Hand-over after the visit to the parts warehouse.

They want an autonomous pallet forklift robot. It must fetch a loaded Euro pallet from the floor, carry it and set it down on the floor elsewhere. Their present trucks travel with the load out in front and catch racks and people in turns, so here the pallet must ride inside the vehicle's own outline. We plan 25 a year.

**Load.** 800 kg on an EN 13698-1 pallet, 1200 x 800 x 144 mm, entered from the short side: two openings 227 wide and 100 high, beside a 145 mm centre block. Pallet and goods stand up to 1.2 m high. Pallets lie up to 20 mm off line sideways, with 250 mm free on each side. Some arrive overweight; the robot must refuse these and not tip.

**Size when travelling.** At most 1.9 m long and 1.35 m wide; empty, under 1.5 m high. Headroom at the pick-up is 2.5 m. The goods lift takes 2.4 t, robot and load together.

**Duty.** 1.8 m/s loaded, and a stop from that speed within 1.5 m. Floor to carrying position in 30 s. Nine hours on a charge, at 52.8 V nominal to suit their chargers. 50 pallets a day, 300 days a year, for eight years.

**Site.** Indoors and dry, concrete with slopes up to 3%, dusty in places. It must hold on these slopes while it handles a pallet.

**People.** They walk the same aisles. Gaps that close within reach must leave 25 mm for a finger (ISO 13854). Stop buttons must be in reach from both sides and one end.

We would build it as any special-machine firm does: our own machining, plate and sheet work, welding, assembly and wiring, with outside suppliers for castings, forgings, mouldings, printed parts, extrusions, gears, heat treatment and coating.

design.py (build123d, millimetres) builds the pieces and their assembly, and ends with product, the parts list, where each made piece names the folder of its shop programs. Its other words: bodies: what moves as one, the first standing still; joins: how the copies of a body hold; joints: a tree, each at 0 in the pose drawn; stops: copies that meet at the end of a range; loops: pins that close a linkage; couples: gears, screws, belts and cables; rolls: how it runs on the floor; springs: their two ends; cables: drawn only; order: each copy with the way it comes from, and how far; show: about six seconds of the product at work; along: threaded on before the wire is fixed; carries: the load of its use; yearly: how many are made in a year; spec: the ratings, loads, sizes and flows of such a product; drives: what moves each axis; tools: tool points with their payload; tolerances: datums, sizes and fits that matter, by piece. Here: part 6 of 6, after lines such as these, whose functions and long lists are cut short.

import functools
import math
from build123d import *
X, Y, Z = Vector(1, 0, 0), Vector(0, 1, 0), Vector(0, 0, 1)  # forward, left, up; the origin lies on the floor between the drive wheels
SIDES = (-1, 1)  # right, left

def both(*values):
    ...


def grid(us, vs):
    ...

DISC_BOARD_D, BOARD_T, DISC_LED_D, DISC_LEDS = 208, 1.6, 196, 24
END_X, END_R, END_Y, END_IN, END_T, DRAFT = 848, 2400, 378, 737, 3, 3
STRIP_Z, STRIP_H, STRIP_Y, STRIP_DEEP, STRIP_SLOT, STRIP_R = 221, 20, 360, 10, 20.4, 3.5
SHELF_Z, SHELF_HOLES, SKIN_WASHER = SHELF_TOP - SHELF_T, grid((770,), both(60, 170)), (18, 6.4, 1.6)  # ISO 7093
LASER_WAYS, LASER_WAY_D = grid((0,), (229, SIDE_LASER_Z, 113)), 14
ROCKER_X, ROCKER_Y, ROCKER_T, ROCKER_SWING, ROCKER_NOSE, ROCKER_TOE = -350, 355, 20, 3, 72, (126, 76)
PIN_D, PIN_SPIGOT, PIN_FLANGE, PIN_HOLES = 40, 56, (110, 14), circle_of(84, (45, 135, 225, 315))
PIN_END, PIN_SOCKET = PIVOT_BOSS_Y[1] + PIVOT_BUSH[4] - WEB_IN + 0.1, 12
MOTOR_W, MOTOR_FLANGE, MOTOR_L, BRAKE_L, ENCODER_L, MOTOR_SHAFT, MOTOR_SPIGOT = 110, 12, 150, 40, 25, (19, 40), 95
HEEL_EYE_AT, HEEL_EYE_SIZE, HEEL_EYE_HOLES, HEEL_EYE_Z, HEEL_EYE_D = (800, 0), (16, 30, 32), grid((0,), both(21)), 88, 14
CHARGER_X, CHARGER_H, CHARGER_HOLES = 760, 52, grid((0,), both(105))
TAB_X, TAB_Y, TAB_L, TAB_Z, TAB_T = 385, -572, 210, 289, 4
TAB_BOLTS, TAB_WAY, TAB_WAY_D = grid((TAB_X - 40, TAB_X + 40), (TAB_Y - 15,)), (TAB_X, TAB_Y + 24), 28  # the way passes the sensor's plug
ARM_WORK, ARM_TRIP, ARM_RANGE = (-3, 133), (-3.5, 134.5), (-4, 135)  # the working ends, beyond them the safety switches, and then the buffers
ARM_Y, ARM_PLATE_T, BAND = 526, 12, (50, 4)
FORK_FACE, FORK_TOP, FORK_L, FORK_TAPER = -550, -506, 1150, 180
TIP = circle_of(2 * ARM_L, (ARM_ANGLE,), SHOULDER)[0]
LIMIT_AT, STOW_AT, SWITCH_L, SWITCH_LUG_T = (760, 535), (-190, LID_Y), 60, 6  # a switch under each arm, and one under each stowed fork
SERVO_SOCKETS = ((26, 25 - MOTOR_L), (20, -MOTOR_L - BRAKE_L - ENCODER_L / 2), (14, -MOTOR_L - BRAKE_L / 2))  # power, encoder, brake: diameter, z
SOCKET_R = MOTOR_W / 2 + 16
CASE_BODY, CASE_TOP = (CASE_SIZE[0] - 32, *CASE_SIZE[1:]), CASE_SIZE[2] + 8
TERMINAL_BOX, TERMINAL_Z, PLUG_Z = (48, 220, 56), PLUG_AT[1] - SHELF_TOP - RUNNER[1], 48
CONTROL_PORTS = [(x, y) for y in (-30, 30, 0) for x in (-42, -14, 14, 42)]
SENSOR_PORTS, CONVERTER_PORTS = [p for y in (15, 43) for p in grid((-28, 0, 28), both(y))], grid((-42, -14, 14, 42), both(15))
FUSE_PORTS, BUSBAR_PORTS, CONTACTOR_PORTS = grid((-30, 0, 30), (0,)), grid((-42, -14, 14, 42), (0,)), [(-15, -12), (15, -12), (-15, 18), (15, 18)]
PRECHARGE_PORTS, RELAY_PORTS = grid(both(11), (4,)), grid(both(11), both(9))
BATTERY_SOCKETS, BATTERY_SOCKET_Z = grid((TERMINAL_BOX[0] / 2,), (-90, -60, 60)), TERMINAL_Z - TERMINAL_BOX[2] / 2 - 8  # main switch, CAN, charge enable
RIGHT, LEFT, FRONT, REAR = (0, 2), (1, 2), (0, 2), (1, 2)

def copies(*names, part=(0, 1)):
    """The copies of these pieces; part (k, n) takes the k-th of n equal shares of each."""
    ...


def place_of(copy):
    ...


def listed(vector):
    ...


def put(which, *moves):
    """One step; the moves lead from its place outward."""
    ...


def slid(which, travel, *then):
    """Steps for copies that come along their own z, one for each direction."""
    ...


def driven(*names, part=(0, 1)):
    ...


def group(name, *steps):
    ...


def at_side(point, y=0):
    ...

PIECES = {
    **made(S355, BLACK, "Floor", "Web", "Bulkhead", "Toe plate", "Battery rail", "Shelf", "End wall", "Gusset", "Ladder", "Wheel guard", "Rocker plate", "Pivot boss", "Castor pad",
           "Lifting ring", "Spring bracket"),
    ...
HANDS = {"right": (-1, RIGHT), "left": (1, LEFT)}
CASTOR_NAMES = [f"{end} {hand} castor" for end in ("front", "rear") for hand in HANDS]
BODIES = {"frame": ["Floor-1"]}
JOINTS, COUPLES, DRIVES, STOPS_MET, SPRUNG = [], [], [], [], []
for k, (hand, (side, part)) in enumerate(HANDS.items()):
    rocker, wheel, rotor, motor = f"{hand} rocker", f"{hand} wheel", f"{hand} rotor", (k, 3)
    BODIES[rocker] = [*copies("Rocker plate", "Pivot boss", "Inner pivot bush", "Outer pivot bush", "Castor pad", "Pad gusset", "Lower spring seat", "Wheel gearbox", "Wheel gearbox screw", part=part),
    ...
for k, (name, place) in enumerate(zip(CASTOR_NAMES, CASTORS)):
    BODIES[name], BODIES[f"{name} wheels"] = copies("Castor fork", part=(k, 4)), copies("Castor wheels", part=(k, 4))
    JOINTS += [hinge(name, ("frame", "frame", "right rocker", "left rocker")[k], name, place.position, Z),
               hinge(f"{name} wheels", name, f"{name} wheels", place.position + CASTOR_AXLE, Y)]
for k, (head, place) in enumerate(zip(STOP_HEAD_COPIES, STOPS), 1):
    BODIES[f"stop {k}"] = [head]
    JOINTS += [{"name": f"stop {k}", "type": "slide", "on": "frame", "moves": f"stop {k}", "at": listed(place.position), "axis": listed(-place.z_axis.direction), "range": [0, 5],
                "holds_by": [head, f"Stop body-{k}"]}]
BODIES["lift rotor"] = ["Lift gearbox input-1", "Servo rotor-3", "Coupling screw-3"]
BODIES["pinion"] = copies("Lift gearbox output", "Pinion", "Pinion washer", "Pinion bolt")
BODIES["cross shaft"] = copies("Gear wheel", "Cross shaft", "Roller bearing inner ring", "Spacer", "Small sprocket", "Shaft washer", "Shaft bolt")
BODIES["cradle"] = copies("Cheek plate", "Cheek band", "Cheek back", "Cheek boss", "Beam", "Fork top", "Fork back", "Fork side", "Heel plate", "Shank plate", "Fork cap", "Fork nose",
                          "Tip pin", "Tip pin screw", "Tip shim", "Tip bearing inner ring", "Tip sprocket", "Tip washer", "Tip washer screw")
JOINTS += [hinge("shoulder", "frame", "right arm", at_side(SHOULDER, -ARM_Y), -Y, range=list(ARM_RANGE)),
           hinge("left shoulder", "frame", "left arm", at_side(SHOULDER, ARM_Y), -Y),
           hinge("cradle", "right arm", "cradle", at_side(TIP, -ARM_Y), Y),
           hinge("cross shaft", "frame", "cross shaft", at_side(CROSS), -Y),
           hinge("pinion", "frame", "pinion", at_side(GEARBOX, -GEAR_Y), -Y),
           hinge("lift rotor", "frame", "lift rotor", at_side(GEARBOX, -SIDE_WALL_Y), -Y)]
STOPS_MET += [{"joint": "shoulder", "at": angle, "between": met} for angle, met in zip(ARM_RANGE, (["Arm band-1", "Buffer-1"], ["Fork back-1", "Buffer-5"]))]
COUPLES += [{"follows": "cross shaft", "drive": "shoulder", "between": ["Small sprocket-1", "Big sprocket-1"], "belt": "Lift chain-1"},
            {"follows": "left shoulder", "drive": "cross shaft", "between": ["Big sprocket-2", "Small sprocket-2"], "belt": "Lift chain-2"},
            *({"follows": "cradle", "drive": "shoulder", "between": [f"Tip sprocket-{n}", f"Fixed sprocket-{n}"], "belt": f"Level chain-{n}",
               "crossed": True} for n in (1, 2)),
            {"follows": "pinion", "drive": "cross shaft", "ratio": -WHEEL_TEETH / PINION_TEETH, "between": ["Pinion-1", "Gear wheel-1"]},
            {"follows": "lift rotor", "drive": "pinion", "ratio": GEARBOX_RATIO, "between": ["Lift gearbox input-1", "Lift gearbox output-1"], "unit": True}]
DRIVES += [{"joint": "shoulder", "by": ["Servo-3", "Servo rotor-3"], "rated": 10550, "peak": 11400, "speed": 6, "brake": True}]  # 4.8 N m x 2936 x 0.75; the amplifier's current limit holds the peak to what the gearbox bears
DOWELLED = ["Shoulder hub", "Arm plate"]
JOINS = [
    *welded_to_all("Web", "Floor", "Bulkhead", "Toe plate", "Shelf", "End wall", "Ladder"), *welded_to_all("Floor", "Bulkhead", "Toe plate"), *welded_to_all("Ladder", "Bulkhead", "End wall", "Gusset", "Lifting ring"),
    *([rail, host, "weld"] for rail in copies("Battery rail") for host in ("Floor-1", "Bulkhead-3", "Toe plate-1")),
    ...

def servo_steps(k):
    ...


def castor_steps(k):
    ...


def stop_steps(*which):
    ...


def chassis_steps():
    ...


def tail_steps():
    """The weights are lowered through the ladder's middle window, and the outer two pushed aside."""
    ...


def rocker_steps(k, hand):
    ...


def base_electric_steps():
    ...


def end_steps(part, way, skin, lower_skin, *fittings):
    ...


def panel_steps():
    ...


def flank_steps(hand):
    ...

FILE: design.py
def module_frame_steps():
    """While the frame is welded, two mandrels through their seats hold the side walls in line."""
    return [*group("module frame", put(["Sole-1"]), put(copies("Side wall", "Wall tail", "Bearer", "Cover lug", "Buffer post"), 280 * Z), put(copies("Cross wall", "Rear wall", "Buffer rib"), 280 * Z),
                   put(copies("Long bar", "Short bar", "Rest block"), 30 * Z), put(copies("Limit lug", "Stow lug"), 30 * X), slid(copies("Wall grommet", "Tab grommet", "Side wall dowel"), 30)),
            *put(["@module frame"], 120 * Z), *slid(copies("Sole washer"), 40), *slid(copies("Sole screw", "Bearer screw"), 320), *slid(copies("Buffer stud", "Buffer"), 40),
            *put(copies("Chain guide"), 20 * Z), *driven("Guide screw"), *slid(copies("Limit switch", "Stow switch"), 60), *slid(copies("Limit nut", "Stow nut"), 45),
            *put(["Sensor tab-1"], -40 * Y), *driven("Tab bolt"), *slid(["Tab sensor-1"], 20), *driven("Tab screw"),
            *(step for weight in copies("Counterweight") for step in put([weight], -120 * X)), *driven("Weight screw")]


def gear_case_steps():
    """The case is shimmed and shifted until a test bar slides through its seats and those of the side walls; then its feet are screwed down."""
    feet = [step for k, side in enumerate(SIDES) for step in put(copies("Gear foot")[k::2], 20 * side * Y)]
    return [*group("gear case", put(["Gear wall-1"]), put(copies("Gear wrap", "Gear tie"), 20 * Y), put(["Gear wall-2"], 20 * Y), feet, slid(copies("Gear wall dowel", "Gearbox dowel"), 30)),
            *slid(copies("Gear shim"), 20), *put(["@gear case"], 290 * Z), *slid(copies("Gear foot washer"), 20), *driven("Gear foot screw")]


def cross_shaft_steps(k, hand):
    side, part = HANDS[hand]
    out, some = side * Y, functools.partial(copies, part=part)
    inner, outer = (functools.partial(copies, part=(k + n, 4)) for n in (0, 2))
    rings = ("Roller bearing inner ring", "Roller bearing outer ring")
    return [*group(f"{hand} cross shaft", put(some("Cross shaft")), slid(inner(*rings), 110), slid(outer(*rings), 110), slid(inner("Spacer"), 80)),
            *put([f"@{hand} cross shaft"], 600 * out), *slid(some("Bearing shim"), 100), *slid(some("Outer housing"), 130), *driven("Outer housing screw", part=part), *slid(outer("Spacer"), 90),
            *slid(some("Small sprocket"), 90), *slid(some("Shaft washer"), 10), *driven("Shaft bolt", part=part)]


def lift_drive_steps():
    gearbox_screws = copies("Lift gearbox screw")
    return [*slid(copies("Bearing housing"), 50, 260 * Z), *driven("Housing screw"), *put(["Gear wheel-1"], 280 * Z),
            *(step for k, hand in enumerate(HANDS) for step in cross_shaft_steps(k, hand)),
            *group("lift drive", put(copies("Lift gearbox", "Lift gearbox input", "Lift gearbox output")), servo_steps(2), slid(["Pinion-1"], 100),
                   slid(["Pinion washer-1"], 10), driven("Pinion bolt")),
            *put(["@lift drive"], -152 * Y, 280 * Z), *slid(gearbox_screws[:1] + gearbox_screws[2:], 140, 260 * Z), *slid(gearbox_screws[1:2], 140, 100 * X, 260 * Z),
            *slid(copies("Encoder reader"), 20), *driven("Reader screw")]


def arm_steps(k, hand):
    """Hub and arm are a pair: clamped on a timing jig, they have both dowel holes reamed in one pass before the sprocket goes on."""
    side, part = HANDS[hand]
    out, some = side * Y, functools.partial(copies, part=part)
    inner, outer = (slid(copies("Taper cup", "Taper cone", part=(k + n, 4)), 45) + slid(copies("Hub seal", part=(k + n, 4)), 15) for n in (0, 2))
    return [*slid(some("Axle shim"), -40, 140 * Z), *slid(some("Axle"), -200, 140 * Z), *driven("Axle screw", part=part),
            *group(f"{hand} arm", put(some("Arm plate")), *(slid([band], 20) for band in some("Arm band")), slid(some("Arm post"), 60),
                   slid(some("Tip boss"), -40), driven("Tip boss screw", part=part), slid(some("Tip bearing inner ring", "Tip bearing outer ring"), 40), slid(some("Tip circlip"), 10),
                   group(f"{hand} hub", put(some("Shoulder hub")), put(some("Guard disc"), -90 * out)), put([f"@{hand} hub"], -30 * out),
                   put(some("Big sprocket"), -60 * out), put(some("Hub dowel"), -80 * out), driven("Hub screw", part=part),
                   put(some("Encoder ring"), -20 * out), inner, slid(some("Cone spacer"), 70), outer),
            *put([f"@{hand} arm"], 180 * out), *slid(some("Seal sleeve"), 70), *slid(some("Fixed sprocket"), 50)]


def cradle_steps():
    steps = put(["Beam-1"])
    for k, (side, part) in enumerate(HANDS.values()):
        out, some = side * Y, functools.partial(copies, part=part)
        steps += put([f"Cheek plate-{k + 1}"], 20 * out) + put(some("Cheek band", "Cheek boss"), 70 * out) + put(some("Cheek back"), 70 * out) + put([f"Cheek plate-{k + 3}"], 20 * out)
        cover, bed = some("Fork side")
        steps += group(f"fork {k + 1}", put([bed]), *(put(some(name), -100 * Y) for name in ("Fork top", "Fork back", "Heel plate", "Shank plate", "Fork cap")), put([cover], -20 * Y), put(some("Fork nose"), 20 * X))
        steps += put([f"@fork {k + 1}"], -160 * Z)
    steps = group("cradle", steps) + put(["@cradle"], 900 * X) + put(copies("Tip shim"), 120 * Z) + slid(copies("Tip pin"), -140) + driven("Tip pin screw")
    return [*steps, *slid(copies("Tip sprocket"), 50), *slid(copies("Tip washer"), 15), *driven("Tip washer screw"),
            *({"put": [chain], "in_place": "wound"} for chain in copies("Lift chain", "Level chain")),
            *slid(copies("Arm cover"), 20), *driven("Arm cover screw"), *slid(copies("Tip cap"), 10), *driven("Tip cap screw"), *slid(copies("Axle cap"), 20), *driven("Axle cap screw")]


def cover_steps(hand):
    side, part = HANDS[hand]
    inside = [put(copies(name, part=part), -90 * side * Y) for name in ("Pocket floor", "Pocket wall")]
    return group(f"{hand} cover", put([f"{hand.title()} cover-1"]), *inside, stop_steps(2 * part[0], 2 * part[0] + 1)) + put([f"@{hand} cover"], 110 * side * Y)


def closing_steps():
    return [*group("tray", put(["Tray-1"]), slid(copies("Standoff"), -15), slid(copies("Tray nut"), 10),
                   slid(["Amplifier-3", "Lift safety module-1", "Lift fuse-1", "Brake resistor-1", "Dynamic brake-1", "Brake relay-2", "Interface board-1", *copies("Contactor", part=(1, 2))], 20),
                   driven("Device screw", "Board screw")),
            *put(["@tray"], 300 * Z), *driven("Tray screw"),
            *group("front cover", put(["Front cover-1"]), slid(copies("Lamp"), 50), slid(copies("Lamp nut"), 50)), *put(["@front cover"], 110 * X),
            *group("hood", put(["Deck-1"]), put(["Deck rib-1"], -20 * Z), put(copies("Inner rail wall"), 30 * Z), *(put(copies(name, part=part), 90 * side * Y) for name in ("Rail top", "Outer rail wall") for side, part in HANDS.values()),
                   slid(copies("Deck sensor"), 50), slid(copies("Deck sensor nut"), 50)),
            *put(["@hood"], 250 * Z), *slid(copies("Load rail", "Middle rail"), 20), *driven("Deck screw"), *slid(copies("Lid"), 20), *driven("Lid screw"),
            *(step for hand in HANDS for step in cover_steps(hand)),
            *group("rear cover", put(["Rear cover-1"]), stop_steps(4)), *put(["@rear cover"], -70 * X), *driven("Cover screw")]


ORDER = [*chassis_steps(), *tail_steps(), *(step for k, hand in enumerate(HANDS) for step in rocker_steps(k, hand) + castor_steps(k)), *base_electric_steps(),
         *end_steps(FRONT, X, "Front skin-1", "Front lower skin-1"), *end_steps(REAR, -X, "Rear skin-1", "Lower skin-1", panel_steps()),
         *(step for hand in HANDS for step in flank_steps(hand)),
         *put(["Top plate-1"], 20 * Z), *driven("Top plate screw"), *put(["Hatch-1"], 10 * Z), *slid(copies("Grommet"), 10), *driven("Hatch screw"),
         *module_frame_steps(), *gear_case_steps(), *lift_drive_steps(), *(step for k, hand in enumerate(HANDS) for step in arm_steps(k, hand)), *cradle_steps(), *closing_steps()]


BOARD_PORTS = grid((-48, 0, 48), both(26))
PORTS = {  # where the leads of each electric piece end, and the way that they leave it
    **dict.fromkeys(("Amplifier", "Brake resistor", "Dynamic brake", "Computer", "Safety controller", "Lift safety module"), [((*p, CASE_TOP), Z) for p in CONTROL_PORTS + SENSOR_PORTS]),
    "Converter": [((*p, CASE_TOP), Z) for p in CONVERTER_PORTS],
    "Precharge relay": [((*p, 38), Z) for p in PRECHARGE_PORTS],
    "Brake relay": [((*p, 38), Z) for p in RELAY_PORTS],
    "Battery": [*(((TERMINAL_BOX[0] / 2, side * (TERMINAL_BOX[1] / 2 + 8), TERMINAL_Z), side * Y) for side in SIDES), *(((*p, BATTERY_SOCKET_Z), -Z) for p in BATTERY_SOCKETS)],
    "Pivot pin": [((0, 0, -PIN_FLANGE[1] - PIN_SOCKET), -Z)],
    "Pallet sensor": [((0, -HEEL_EYE_SIZE[1] / 2, SHELF_Z - HEEL_EYE_Z), -Y)],
    "Battery plug": [((side * 50, 0, PLUG_Z), side * X) for side in SIDES],
    **dict.fromkeys(("Main fuse", "Lift fuse"), [((*p, 38), Z) for p in FUSE_PORTS]),
    "Busbar": [((*p, 38), Z) for p in BUSBAR_PORTS],
    "Contactor": [((*p, 68), Z) for p in CONTACTOR_PORTS],
    "Charging contacts": [((-30, 0, CHARGER_H - 10), -X), ((-30, -40, 20), -X)],
    "Servo": [((SOCKET_R, 0, SERVO_SOCKETS[0][1] + 16), Z)],
    "Servo encoder": [((SOCKET_R, 0, SERVO_SOCKETS[1][1]), X)],
    "Servo brake": [(((MOTOR_W + SERVO_SOCKETS[2][0]) / 2, side * 16, SERVO_SOCKETS[2][1]), side * Y) for side in SIDES],
    "Stop contacts": [((0, 0, -47), -Z)],
    "Light board": [((0, 0, 0), -Z)],
    "LED strip": [((END_X - STRIP_DEEP - 3, 0, 0), -X)],
    "Speaker": [((side * 9, 0, 30), Z) for side in SIDES],
    **{name: [((*way, 0), -Z)] for name, way in zip(("Scanner", "Side laser", "Low laser"), LASER_WAYS)},
    "Screen": [((x, y, -14), -Z) for x, y in ((0, 0), (-56, 24), (-48, 12), (56, -24))],
    **dict.fromkeys(("Button", "Main switch"), [((0, 0, -22), -Z)]), **dict.fromkeys(("Socket", "Pendant socket"), [((0, 0, -18), -Z)]),
    "Lamp": [((0, 0, -36), -Z)], "Deck sensor": [((0, 0, -45), -Z)],
    "Tab sensor": [((0, 0, 0), -Z)], **dict.fromkeys(("Limit switch", "Stow switch"), [((0, 0, -SWITCH_L), -Z)]),
    "Encoder reader": [((0, side * 10, 6), side * Y) for side in SIDES],
    "Interface board": [((*p, BOARD_T), Z) for p in BOARD_PORTS],
}


def port(copy, k):
    point, way = PORTS[copy.rsplit("-", 1)[0]][k]
    place = place_of(copy)
    at = (place * Pos(point)).position
    return next((body for body, held in BODIES.items() if copy in held), "frame"), at, (place * Pos(Vector(point) + way)).position - at


def cable(d, start, end, *moves):
    """From (copy, port, straight lead) to the same; each move runs along an axis to a coordinate. The bends have 3.2 diameters' radius."""
    (first, a, out), (last, b, back) = port(*start[:2]), port(*end[:2])
    corners = [a, a + out * start[2]]
    for axis, value in moves:
        corners.append(corners[-1] + axis * (value - corners[-1].dot(axis)))
    corners += [b + back * end[2], b][(corners[-1] - b - back * end[2]).length < 2:]
    through = [[first, listed(a), listed(out)]]
    for before, corner, after in zip(corners, corners[1:], corners[2:]):
        u, v = (corner - before).normalized(), (after - corner).normalized()
        reach = 3.2 * d * math.tan(math.radians(u.get_angle(v) / 2))
        body = last if abs(corner.X) < 1 else "frame"  # the bends over a wheel's servo swing with its rocker
        through += [[body, listed(corner - u * reach), listed(u)], [body, listed(corner + v * reach), listed(v)]]
    return {"d": d, "finish": "orange rubber" if d > 8 else "black rubber", "through": [*through, [last, listed(b), listed(-back)]]}


# Rails. 52.8 V, 125 A: battery, plug, main fuse, two contactors in series, busbar; from there 40 A (100 A for 2 s), fused 50 A, to each wheel amplifier, and through the hatch,
# a fuse and two more contactors to the lift amplifier. Power cables are flat twins in 90 C rubber: 2 x 35 mm2 for 140 A (13), 2 x 10 mm2 for 65 A (10). The main switch on the panel feeds
# the battery's own contactor: with the key out, every rail is dead. The contactors close without load, Contactor-2 last, once the precharge relay across it has filled all three amplifiers;
# their mirror contacts are read back with each coil's cable. Each link has a braking resistor on the amplifiers' side of its contactors: Brake resistor-1 the lift's, Brake resistor-2 the wheels'.
# Battery. Its CAN line tells the computer charge state, temperatures and a coming cut-off. 120 A charge it from the contacts under the nose, which are dead until the dock's pilot reaches
# the PLC and the PLC closes the battery's charge port through its enable line.
# 24 V, 12 A: the converter on the main fuse's 10 A tap, ahead of the contactors. It feeds the computer, the right amplifier and through it the left one, and the safety PLC and through it the lift's safety
# module, which feeds the lift amplifier and the interface board. Each amplifier drives its servo through one cable, and reads its encoder through a second. No amplifier feeds a brake:
# the wheel brakes, 0.8 A each, get 24 V only through Brake relay-1, held by the PLC, and the lift's only through Brake relay-2, held by the safety module.
# The pendant's stop and dead-man contacts, the two scanners and the two load pins reach the PLC on two channels. The five stop buttons, on two channels too, the shoulder encoders
# and the limit and stow switches reach the safety module, on the PLC's safe bus.
# Emergency stop (any stop button, or the pendant's): at once safe torque off at all three amplifiers, both brake relays open, so that all three spring brakes fall in, and the four contactors
# and the dynamic brake drop out. The same follows from a fault on the safe bus, and from the loss of 24 V.
# Scanners: the warning field slows the base; the protective field gives safe stop 1, in which the motors brake, at 1.5 m/s2 into the battery or the resistor, the ramp is watched, and only
# at standstill do torque and brakes change over. The fields are sized for that ramp, 1.08 m from 1.8 m/s, and 0.23 s before it; the brakes alone need 1.1 m.
# While the lift turns, anyone whom a scanner sees within reach of arms, forks and pallet puts it in safe stop 1, and it stays there until they are gone. At each docking every brake is tested against its motor.
# Lift ends: it works between ARM_WORK. At ARM_TRIP a limit or stow switch stops it and bars that direction alone (SDI), so that it can drive off; the buffers lie beyond that.
# Tipping: the load pins, with the arms' angle, give the moment left about the front castors: 2.2 kN m with the rated pallet at full reach, and none at 1050 kg. A pallet from the deck is weighed,
# mass and offset, between lift-off and 100 degrees, while it still hangs over the base; if at full reach it would take more than 7.3 kN m (850 kg) or leave less than 1.8, it is set back. A pallet on the floor is weighed
# in its first 20 mm, by the fall of that moment, and set down again at the same two limits. Should the reserve fall under 1.8 kN m anywhere else, only the move that shortens the reach is allowed: up and back to the deck.
# The arms' angle picks the scanners' fields. With empty forks out, the base creeps at 0.3 m/s; with a load on them it stands braked, and it drives only once the pallet lies on the deck.
# The lift starts when the pallet sensor finds the pallet at the heels.
# Rescue: while the brake release button is held, the PLC closes Brake relay-1 for towing. While the pendant's dead-man is held, the safety module closes Brake relay-2 with the dynamic brake
# at rest: its contacts, read back, close the lift motor on their resistors, and the rated pallet sinks at 2 degrees a second; over 3, the relay opens again.
# Each cable holds all cores of its circuit and ends in a keyed plug or a pair of lugs. Those to the skins have a hand's length of slack; plugs, slack and ties are not drawn
CABLES = [
    # 52.8 V
    cable(13, ("Battery-1", 0, 122), ("Battery plug-1", 1, 46), (X, -170), (Y, -393)),
    cable(13, ("Battery plug-1", 0, 68), ("Main fuse-1", 0, 103), (Y, -486)),
    cable(13, ("Charging contacts-1", 0, 66), ("Battery-1", 1, 82), (Y, 200)),
    cable(13, ("Main fuse-1", 2, 47), ("Contactor-1", 1, 47), (X, -168), (Y, 460)),
    cable(13, ("Contactor-1", 0, 47), ("Contactor-2", 0, 47)),
    cable(13, ("Contactor-2", 1, 49), ("Busbar-1", 2, 79)),
    cable(5, ("Precharge relay-1", 0, 67), ("Contactor-2", 2, 37)),
    cable(10, ("Busbar-1", 1, 62), ("Lift fuse-1", 0, 43), (X, -178), (Y, 120), (X, -280), (Y, 40), (X, -208), (Z, 460), (Y, -52)),
    cable(10, ("Busbar-1", 0, 47), ("Amplifier-1", 2, 37), (X, -166), (Y, -205), (Z, 248), (X, 263), (Z, 177), (Y, -440)),
    cable(10, ("Busbar-1", 3, 97), ("Amplifier-2", 4, 77), (X, 207)),
    cable(10, ("Lift fuse-1", 2, 73), ("Contactor-3", 0, 43)),
    cable(10, ("Contactor-3", 1, 43), ("Contactor-4", 1, 43)),
    cable(10, ("Contactor-4", 0, 43), ("Amplifier-3", 7, 53), (Y, -220)),
    cable(8, ("Amplifier-3", 3, 43), ("Brake resistor-1", 0, 43)),
    cable(8, ("Amplifier-2", 7, 27), ("Brake resistor-2", 0, 27), (X, 350), (Z, 180), (Y, 250), (Z, 80)),
    cable(7, ("Main fuse-1", 1, 67), ("Converter-1", 1, 47), (Z, 328)),
    cable(4, ("Battery-1", 2, 14), ("Main switch-1", 0, 20), (Y, -180), (X, -640), (Z, 205), (Y, 149)),
    # battery: CAN, charge enable, the dock's pilot
    cable(4, ("Battery-1", 3, 26), ("Computer-1", 22, 14), (Y, -200), (X, 305), (Z, 190), (Y, -417), (Z, 225)),
    cable(4, ("Battery-1", 4, 14), ("Safety controller-1", 22, 17), (Y, 180), (X, 366), (Z, 284), (Y, 420), (Z, 311)),
    cable(4, ("Charging contacts-1", 1, 75), ("Safety controller-1", 23, 14), (Y, 200), (Z, 198), (Y, 255), (X, 305), (Y, 417), (Z, 225)),
    # servos: power, encoder
    cable(10, ("Amplifier-1", 0, 37), ("Servo-1", 0, 54), (Z, 196), (Y, -190)),
    cable(10, ("Amplifier-2", 6, 37), ("Servo-2", 0, 54), (Z, 196), (Y, 190)),
    cable(10, ("Amplifier-3", 1, 43), ("Dynamic brake-1", 1, 43)),
    cable(10, ("Dynamic brake-1", 0, 152), ("Servo-3", 0, 104), (Y, -370)),
    cable(6, ("Amplifier-1", 5, 27), ("Servo encoder-1", 0, 34), (Z, 180), (Y, -177), (Z, 230), (X, 0)),
    cable(6, ("Amplifier-2", 1, 27), ("Servo encoder-2", 0, 34), (Z, 180), (Y, 175), (Z, 230), (X, 0)),
    cable(6, ("Amplifier-3", 4, 33), ("Servo encoder-3", 0, 43), (X, -450), (Z, 630), (X, -560)),
    # brakes
    cable(4, ("Converter-1", 0, 17), ("Brake relay-1", 2, 37)),
    cable(4, ("Safety controller-1", 19, 14), ("Brake relay-1", 0, 37), (Z, 199), (Y, 292), (Z, 307), (X, -158), (Y, -420)),
    cable(5, ("Brake relay-1", 1, 52), ("Servo brake-1", 1, 114), (X, -168), (Y, -310), (X, -130), (Z, 187)),
    cable(5, ("Brake relay-1", 3, 80), ("Servo brake-2", 0, 164), (X, -180), (Y, -300), (Z, 187)),
    cable(5, ("Lift safety module-1", 23, 17), ("Brake relay-2", 1, 37)),
    cable(5, ("Brake relay-2", 2, 155), ("Servo brake-3", 1, 20), (Y, -350), (X, -490), (Y, -535)),
    cable(4, ("Lift safety module-1", 20, 20), ("Dynamic brake-1", 7, 20)),
    # 24 V, bus and safe torque off
    cable(6, ("Converter-1", 6, 54), ("Safety controller-1", 6, 23), (X, 165), (Z, 190), (Y, -225), (Z, 272), (X, 80), (Y, 240), (X, 249), (Z, 195), (Y, 426)),
    cable(6, ("Converter-1", 7, 42), ("Computer-1", 4, 42)),
    cable(6, ("Converter-1", 4, 66), ("Amplifier-1", 1, 66), (X, 154), (Z, 70)),
    cable(7, ("Safety controller-1", 4, 23), ("Lift safety module-1", 0, 43), (Z, 193), (Y, 290), (Z, 266), (X, -208), (Y, -35), (Z, 425), (X, -110), (Y, 190), (Z, 480)),
    cable(5, ("Safety controller-1", 7, 27), ("Amplifier-2", 3, 27)),
    cable(6, ("Amplifier-2", 2, 23), ("Amplifier-1", 7, 23), (Z, 178), (Y, 250), (Z, 130), (X, 88), (Y, -250), (X, 291), (Z, 178), (Y, -426)),
    cable(5, ("Amplifier-1", 3, 37), ("Computer-1", 11, 37)),
    cable(6, ("Lift safety module-1", 1, 73), ("Amplifier-3", 6, 73)),
    cable(5, ("Lift safety module-1", 11, 23), ("Interface board-1", 1, 70), (X, 142)),
    # coils and mirror contacts
    cable(4, ("Safety controller-1", 1, 37), ("Contactor-1", 2, 27), (X, -205), (Z, 228)),
    cable(4, ("Safety controller-1", 0, 27), ("Contactor-2", 3, 17)),
    cable(4, ("Safety controller-1", 12, 17), ("Precharge relay-1", 1, 37), (X, 100)),
    cable(4, ("Lift safety module-1", 2, 43), ("Contactor-3", 2, 33), (Y, -22)),
    cable(4, ("Lift safety module-1", 3, 33), ("Contactor-4", 2, 23), (Y, -112)),
    # stop buttons, scanners, load pins, pallet sensor, brake release and pendant
    cable(5, ("Lift safety module-1", 8, 95), ("Stop contacts-1", 0, 18), (Y, -537), (Z, 600), (X, -440)),
    cable(5, ("Lift safety module-1", 9, 95), ("Stop contacts-2", 0, 18), (Y, -537), (X, 250)),
    cable(5, ("Lift safety module-1", 5, 95), ("Stop contacts-3", 0, 18), (Y, 537), (Z, 600), (X, -440)),
    cable(5, ("Lift safety module-1", 6, 95), ("Stop contacts-4", 0, 18), (Y, 537), (X, 250)),
    cable(5, ("Lift safety module-1", 4, 95), ("Stop contacts-5", 0, 715), (Y, 530), (Z, 580)),
    cable(6, ("Safety controller-1", 10, 34), ("Scanner-1", 0, 26), (Z, 184), (Y, 215), (Z, 284), (X, 70), (Y, -195), (X, 650), (Y, -360), (Z, 229)),
    cable(6, ("Safety controller-1", 3, 27), ("Scanner-2", 0, 26), (X, 352), (Y, 280), (X, -650), (Y, 360), (Z, 229)),
    cable(4, ("Safety controller-1", 13, 45), ("Pivot pin-2", 0, 29), (Z, 175), (Y, 280), (Z, 212), (X, ROCKER_X)),
    cable(4, ("Safety controller-1", 15, 45), ("Pivot pin-1", 0, 29), (Z, 203), (Y, 240), (X, -250), (Y, -280), (X, ROCKER_X)),
    cable(4, ("Safety controller-1", 17, 45), ("Pallet sensor-1", 0, 115), (X, 335), (Z, 190), (Y, 240), (X, 673), (Y, 200), (Z, 88), (Y, 130)),
    cable(4, ("Safety controller-1", 16, 55), ("Button-3", 0, 16), (X, 320), (Z, 190), (Y, 205), (Z, 312), (X, -560), (Y, -112)),
    cable(5, ("Safety controller-1", 18, 53), ("Pendant socket-1", 0, 18), (X, 174), (Z, 194), (Y, 195), (Z, 301), (X, -570), (Y, -128)),
    # lasers, lights, speakers and operator panel
    cable(5, ("Computer-1", 6, 40), ("Side laser-1", 0, 26), (X, 368), (Y, -290), (X, 641), (Y, -380)),
    cable(5, ("Computer-1", 7, 25), ("Low laser-1", 0, 26), (X, 335), (Z, 113), (Y, -370), (X, 650)),
    cable(5, ("Computer-1", 1, 20), ("Side laser-2", 0, 26), (Z, 201), (Y, -280), (Z, 278), (X, -658), (Y, 380)),
    cable(5, ("Computer-1", 2, 20), ("Low laser-2", 0, 26), (Z, 201), (Y, -270), (Z, 278), (X, -641), (Y, 380), (Z, 113)),
    cable(4, ("Computer-1", 5, 55), ("Light board-1", 0, 17), (Z, 187), (Y, -496)),
    cable(4, ("Computer-1", 9, 30), ("Light board-2", 0, 17), (Z, 190), (Y, -250), (Z, 260), (X, 88), (Y, 250), (X, 160), (Z, 187), (Y, 496)),
    cable(4, ("Computer-1", 10, 30), ("LED strip-1", 0, 130), (Z, 190), (Y, -240), (Z, 221), (X, 705)),
    cable(4, ("Computer-1", 8, 30), ("LED strip-2", 0, 505), (Z, 190), (Y, -260), (Z, 250), (X, -330), (Z, 221)),
    cable(5, ("Computer-1", 0, 20), ("Screen-1", 0, 20), (Z, 201), (Y, -290), (Z, 284), (X, -690), (Y, 0)),
    cable(4, ("Computer-1", 3, 20), ("Speaker-1", 1, 417), (Z, 201), (Y, -229)),
    cable(4, ("Speaker-1", 0, 606), ("Speaker-2", 1, 606)),
    cable(3, ("Screen-1", 1, 22), ("Button-2", 0, 14)),
    cable(3, ("Screen-1", 2, 32), ("Button-1", 0, 24)),
    cable(3, ("Screen-1", 3, 18), ("Socket-1", 0, 14)),
    # the module's sensors and lamps
    cable(5, ("Lift safety module-1", 7, 33), ("Encoder reader-2", 1, 79), (Y, 340), (X, 600), (Z, 425)),
    cable(5, ("Lift safety module-1", 10, 93), ("Encoder reader-1", 0, 79), (Y, -190), (X, 600), (Z, 425)),
    cable(4, ("Limit switch-1", 0, 20), ("Lift safety module-1", 16, 105), (Y, -480), (Z, 452), (Y, -250), (Z, 540), (X, 50)),
    cable(4, ("Limit switch-2", 0, 20), ("Lift safety module-1", 17, 105), (Y, 480), (Z, 452), (Y, 235), (Z, 540)),
    cable(4, ("Stow switch-1", 0, 51), ("Lift safety module-1", 14, 120), (X, 22)),
    cable(4, ("Stow switch-2", 0, 51), ("Lift safety module-1", 12, 120)),
    cable(4, ("Interface board-1", 3, 110), ("Deck sensor-1", 0, 115), (Y, 0)),
    cable(4, ("Interface board-1", 2, 30), ("Tab sensor-1", 0, 18), (Y, 60), (X, 310), (Y, -340), (X, 425), (Z, 446), (Y, -439), (Z, 400), (Y, TAB_WAY[1] + 3), (X, TAB_X)),
    cable(4, ("Interface board-1", 4, 45), ("Lamp-1", 0, 69), (X, 290), (Y, -225), (X, 610), (Y, -456), (X, 700)),
    cable(4, ("Interface board-1", 5, 82), ("Lamp-2", 0, 19), (X, 300), (Y, -180), (X, 750), (Y, -392)),
]

PAYLOAD_KG = 800
LOAD_CENTRE = (TIP[0] + FORK_FACE + 600, TIP[1] + FORK_TOP)  # the middle of a Euro pallet

product = {
    "name": "Mastless pallet robot",
    "yearly": 25,
    "pieces": PIECES,
    "bodies": BODIES,
    "joins": JOINS,
    "joints": JOINTS,
    "stops": STOPS_MET,
    "couples": COUPLES,
    "loops": [{"between": ["left arm", "cradle"], "at": listed(at_side(TIP, ARM_Y)), "axis": listed(Y)}],
    "drives": DRIVES,
    "tools": [{"on": "Fork top-1", "at": listed(at_side(LOAD_CENTRE)), "payload_kg": PAYLOAD_KG}],
    "carries": [{"on": copies("Fork top"), "newtons": round(9.81 * PAYLOAD_KG)}],
    "rolls": {"along": listed(X), "wheels": [*([f"{hand} wheel", tread] for hand, tread in zip(HANDS, copies("Tread"))), *([f"{name} wheels", wheels] for name, wheels in zip(CASTOR_NAMES, copies("Castor wheels")))]},
    "springs": SPRUNG,
    "cables": CABLES,
    "order": ORDER,
    "tolerances": {"together": [DOWELLED]},
    "show": [{"light": True, "seconds": 0.3}, {"move": {"shoulder": ARM_WORK[0]}, "seconds": 0.5}, {"move": {"roll": 600}, "seconds": 1.2},
             {"move": {"shoulder": ARM_WORK[1]}, "seconds": 3}, {"move": {"roll": 0}, "seconds": 1.2}],
    "spec": {"grams": 1265300,
             "volts": 52.8, "run_hours": 9},
}
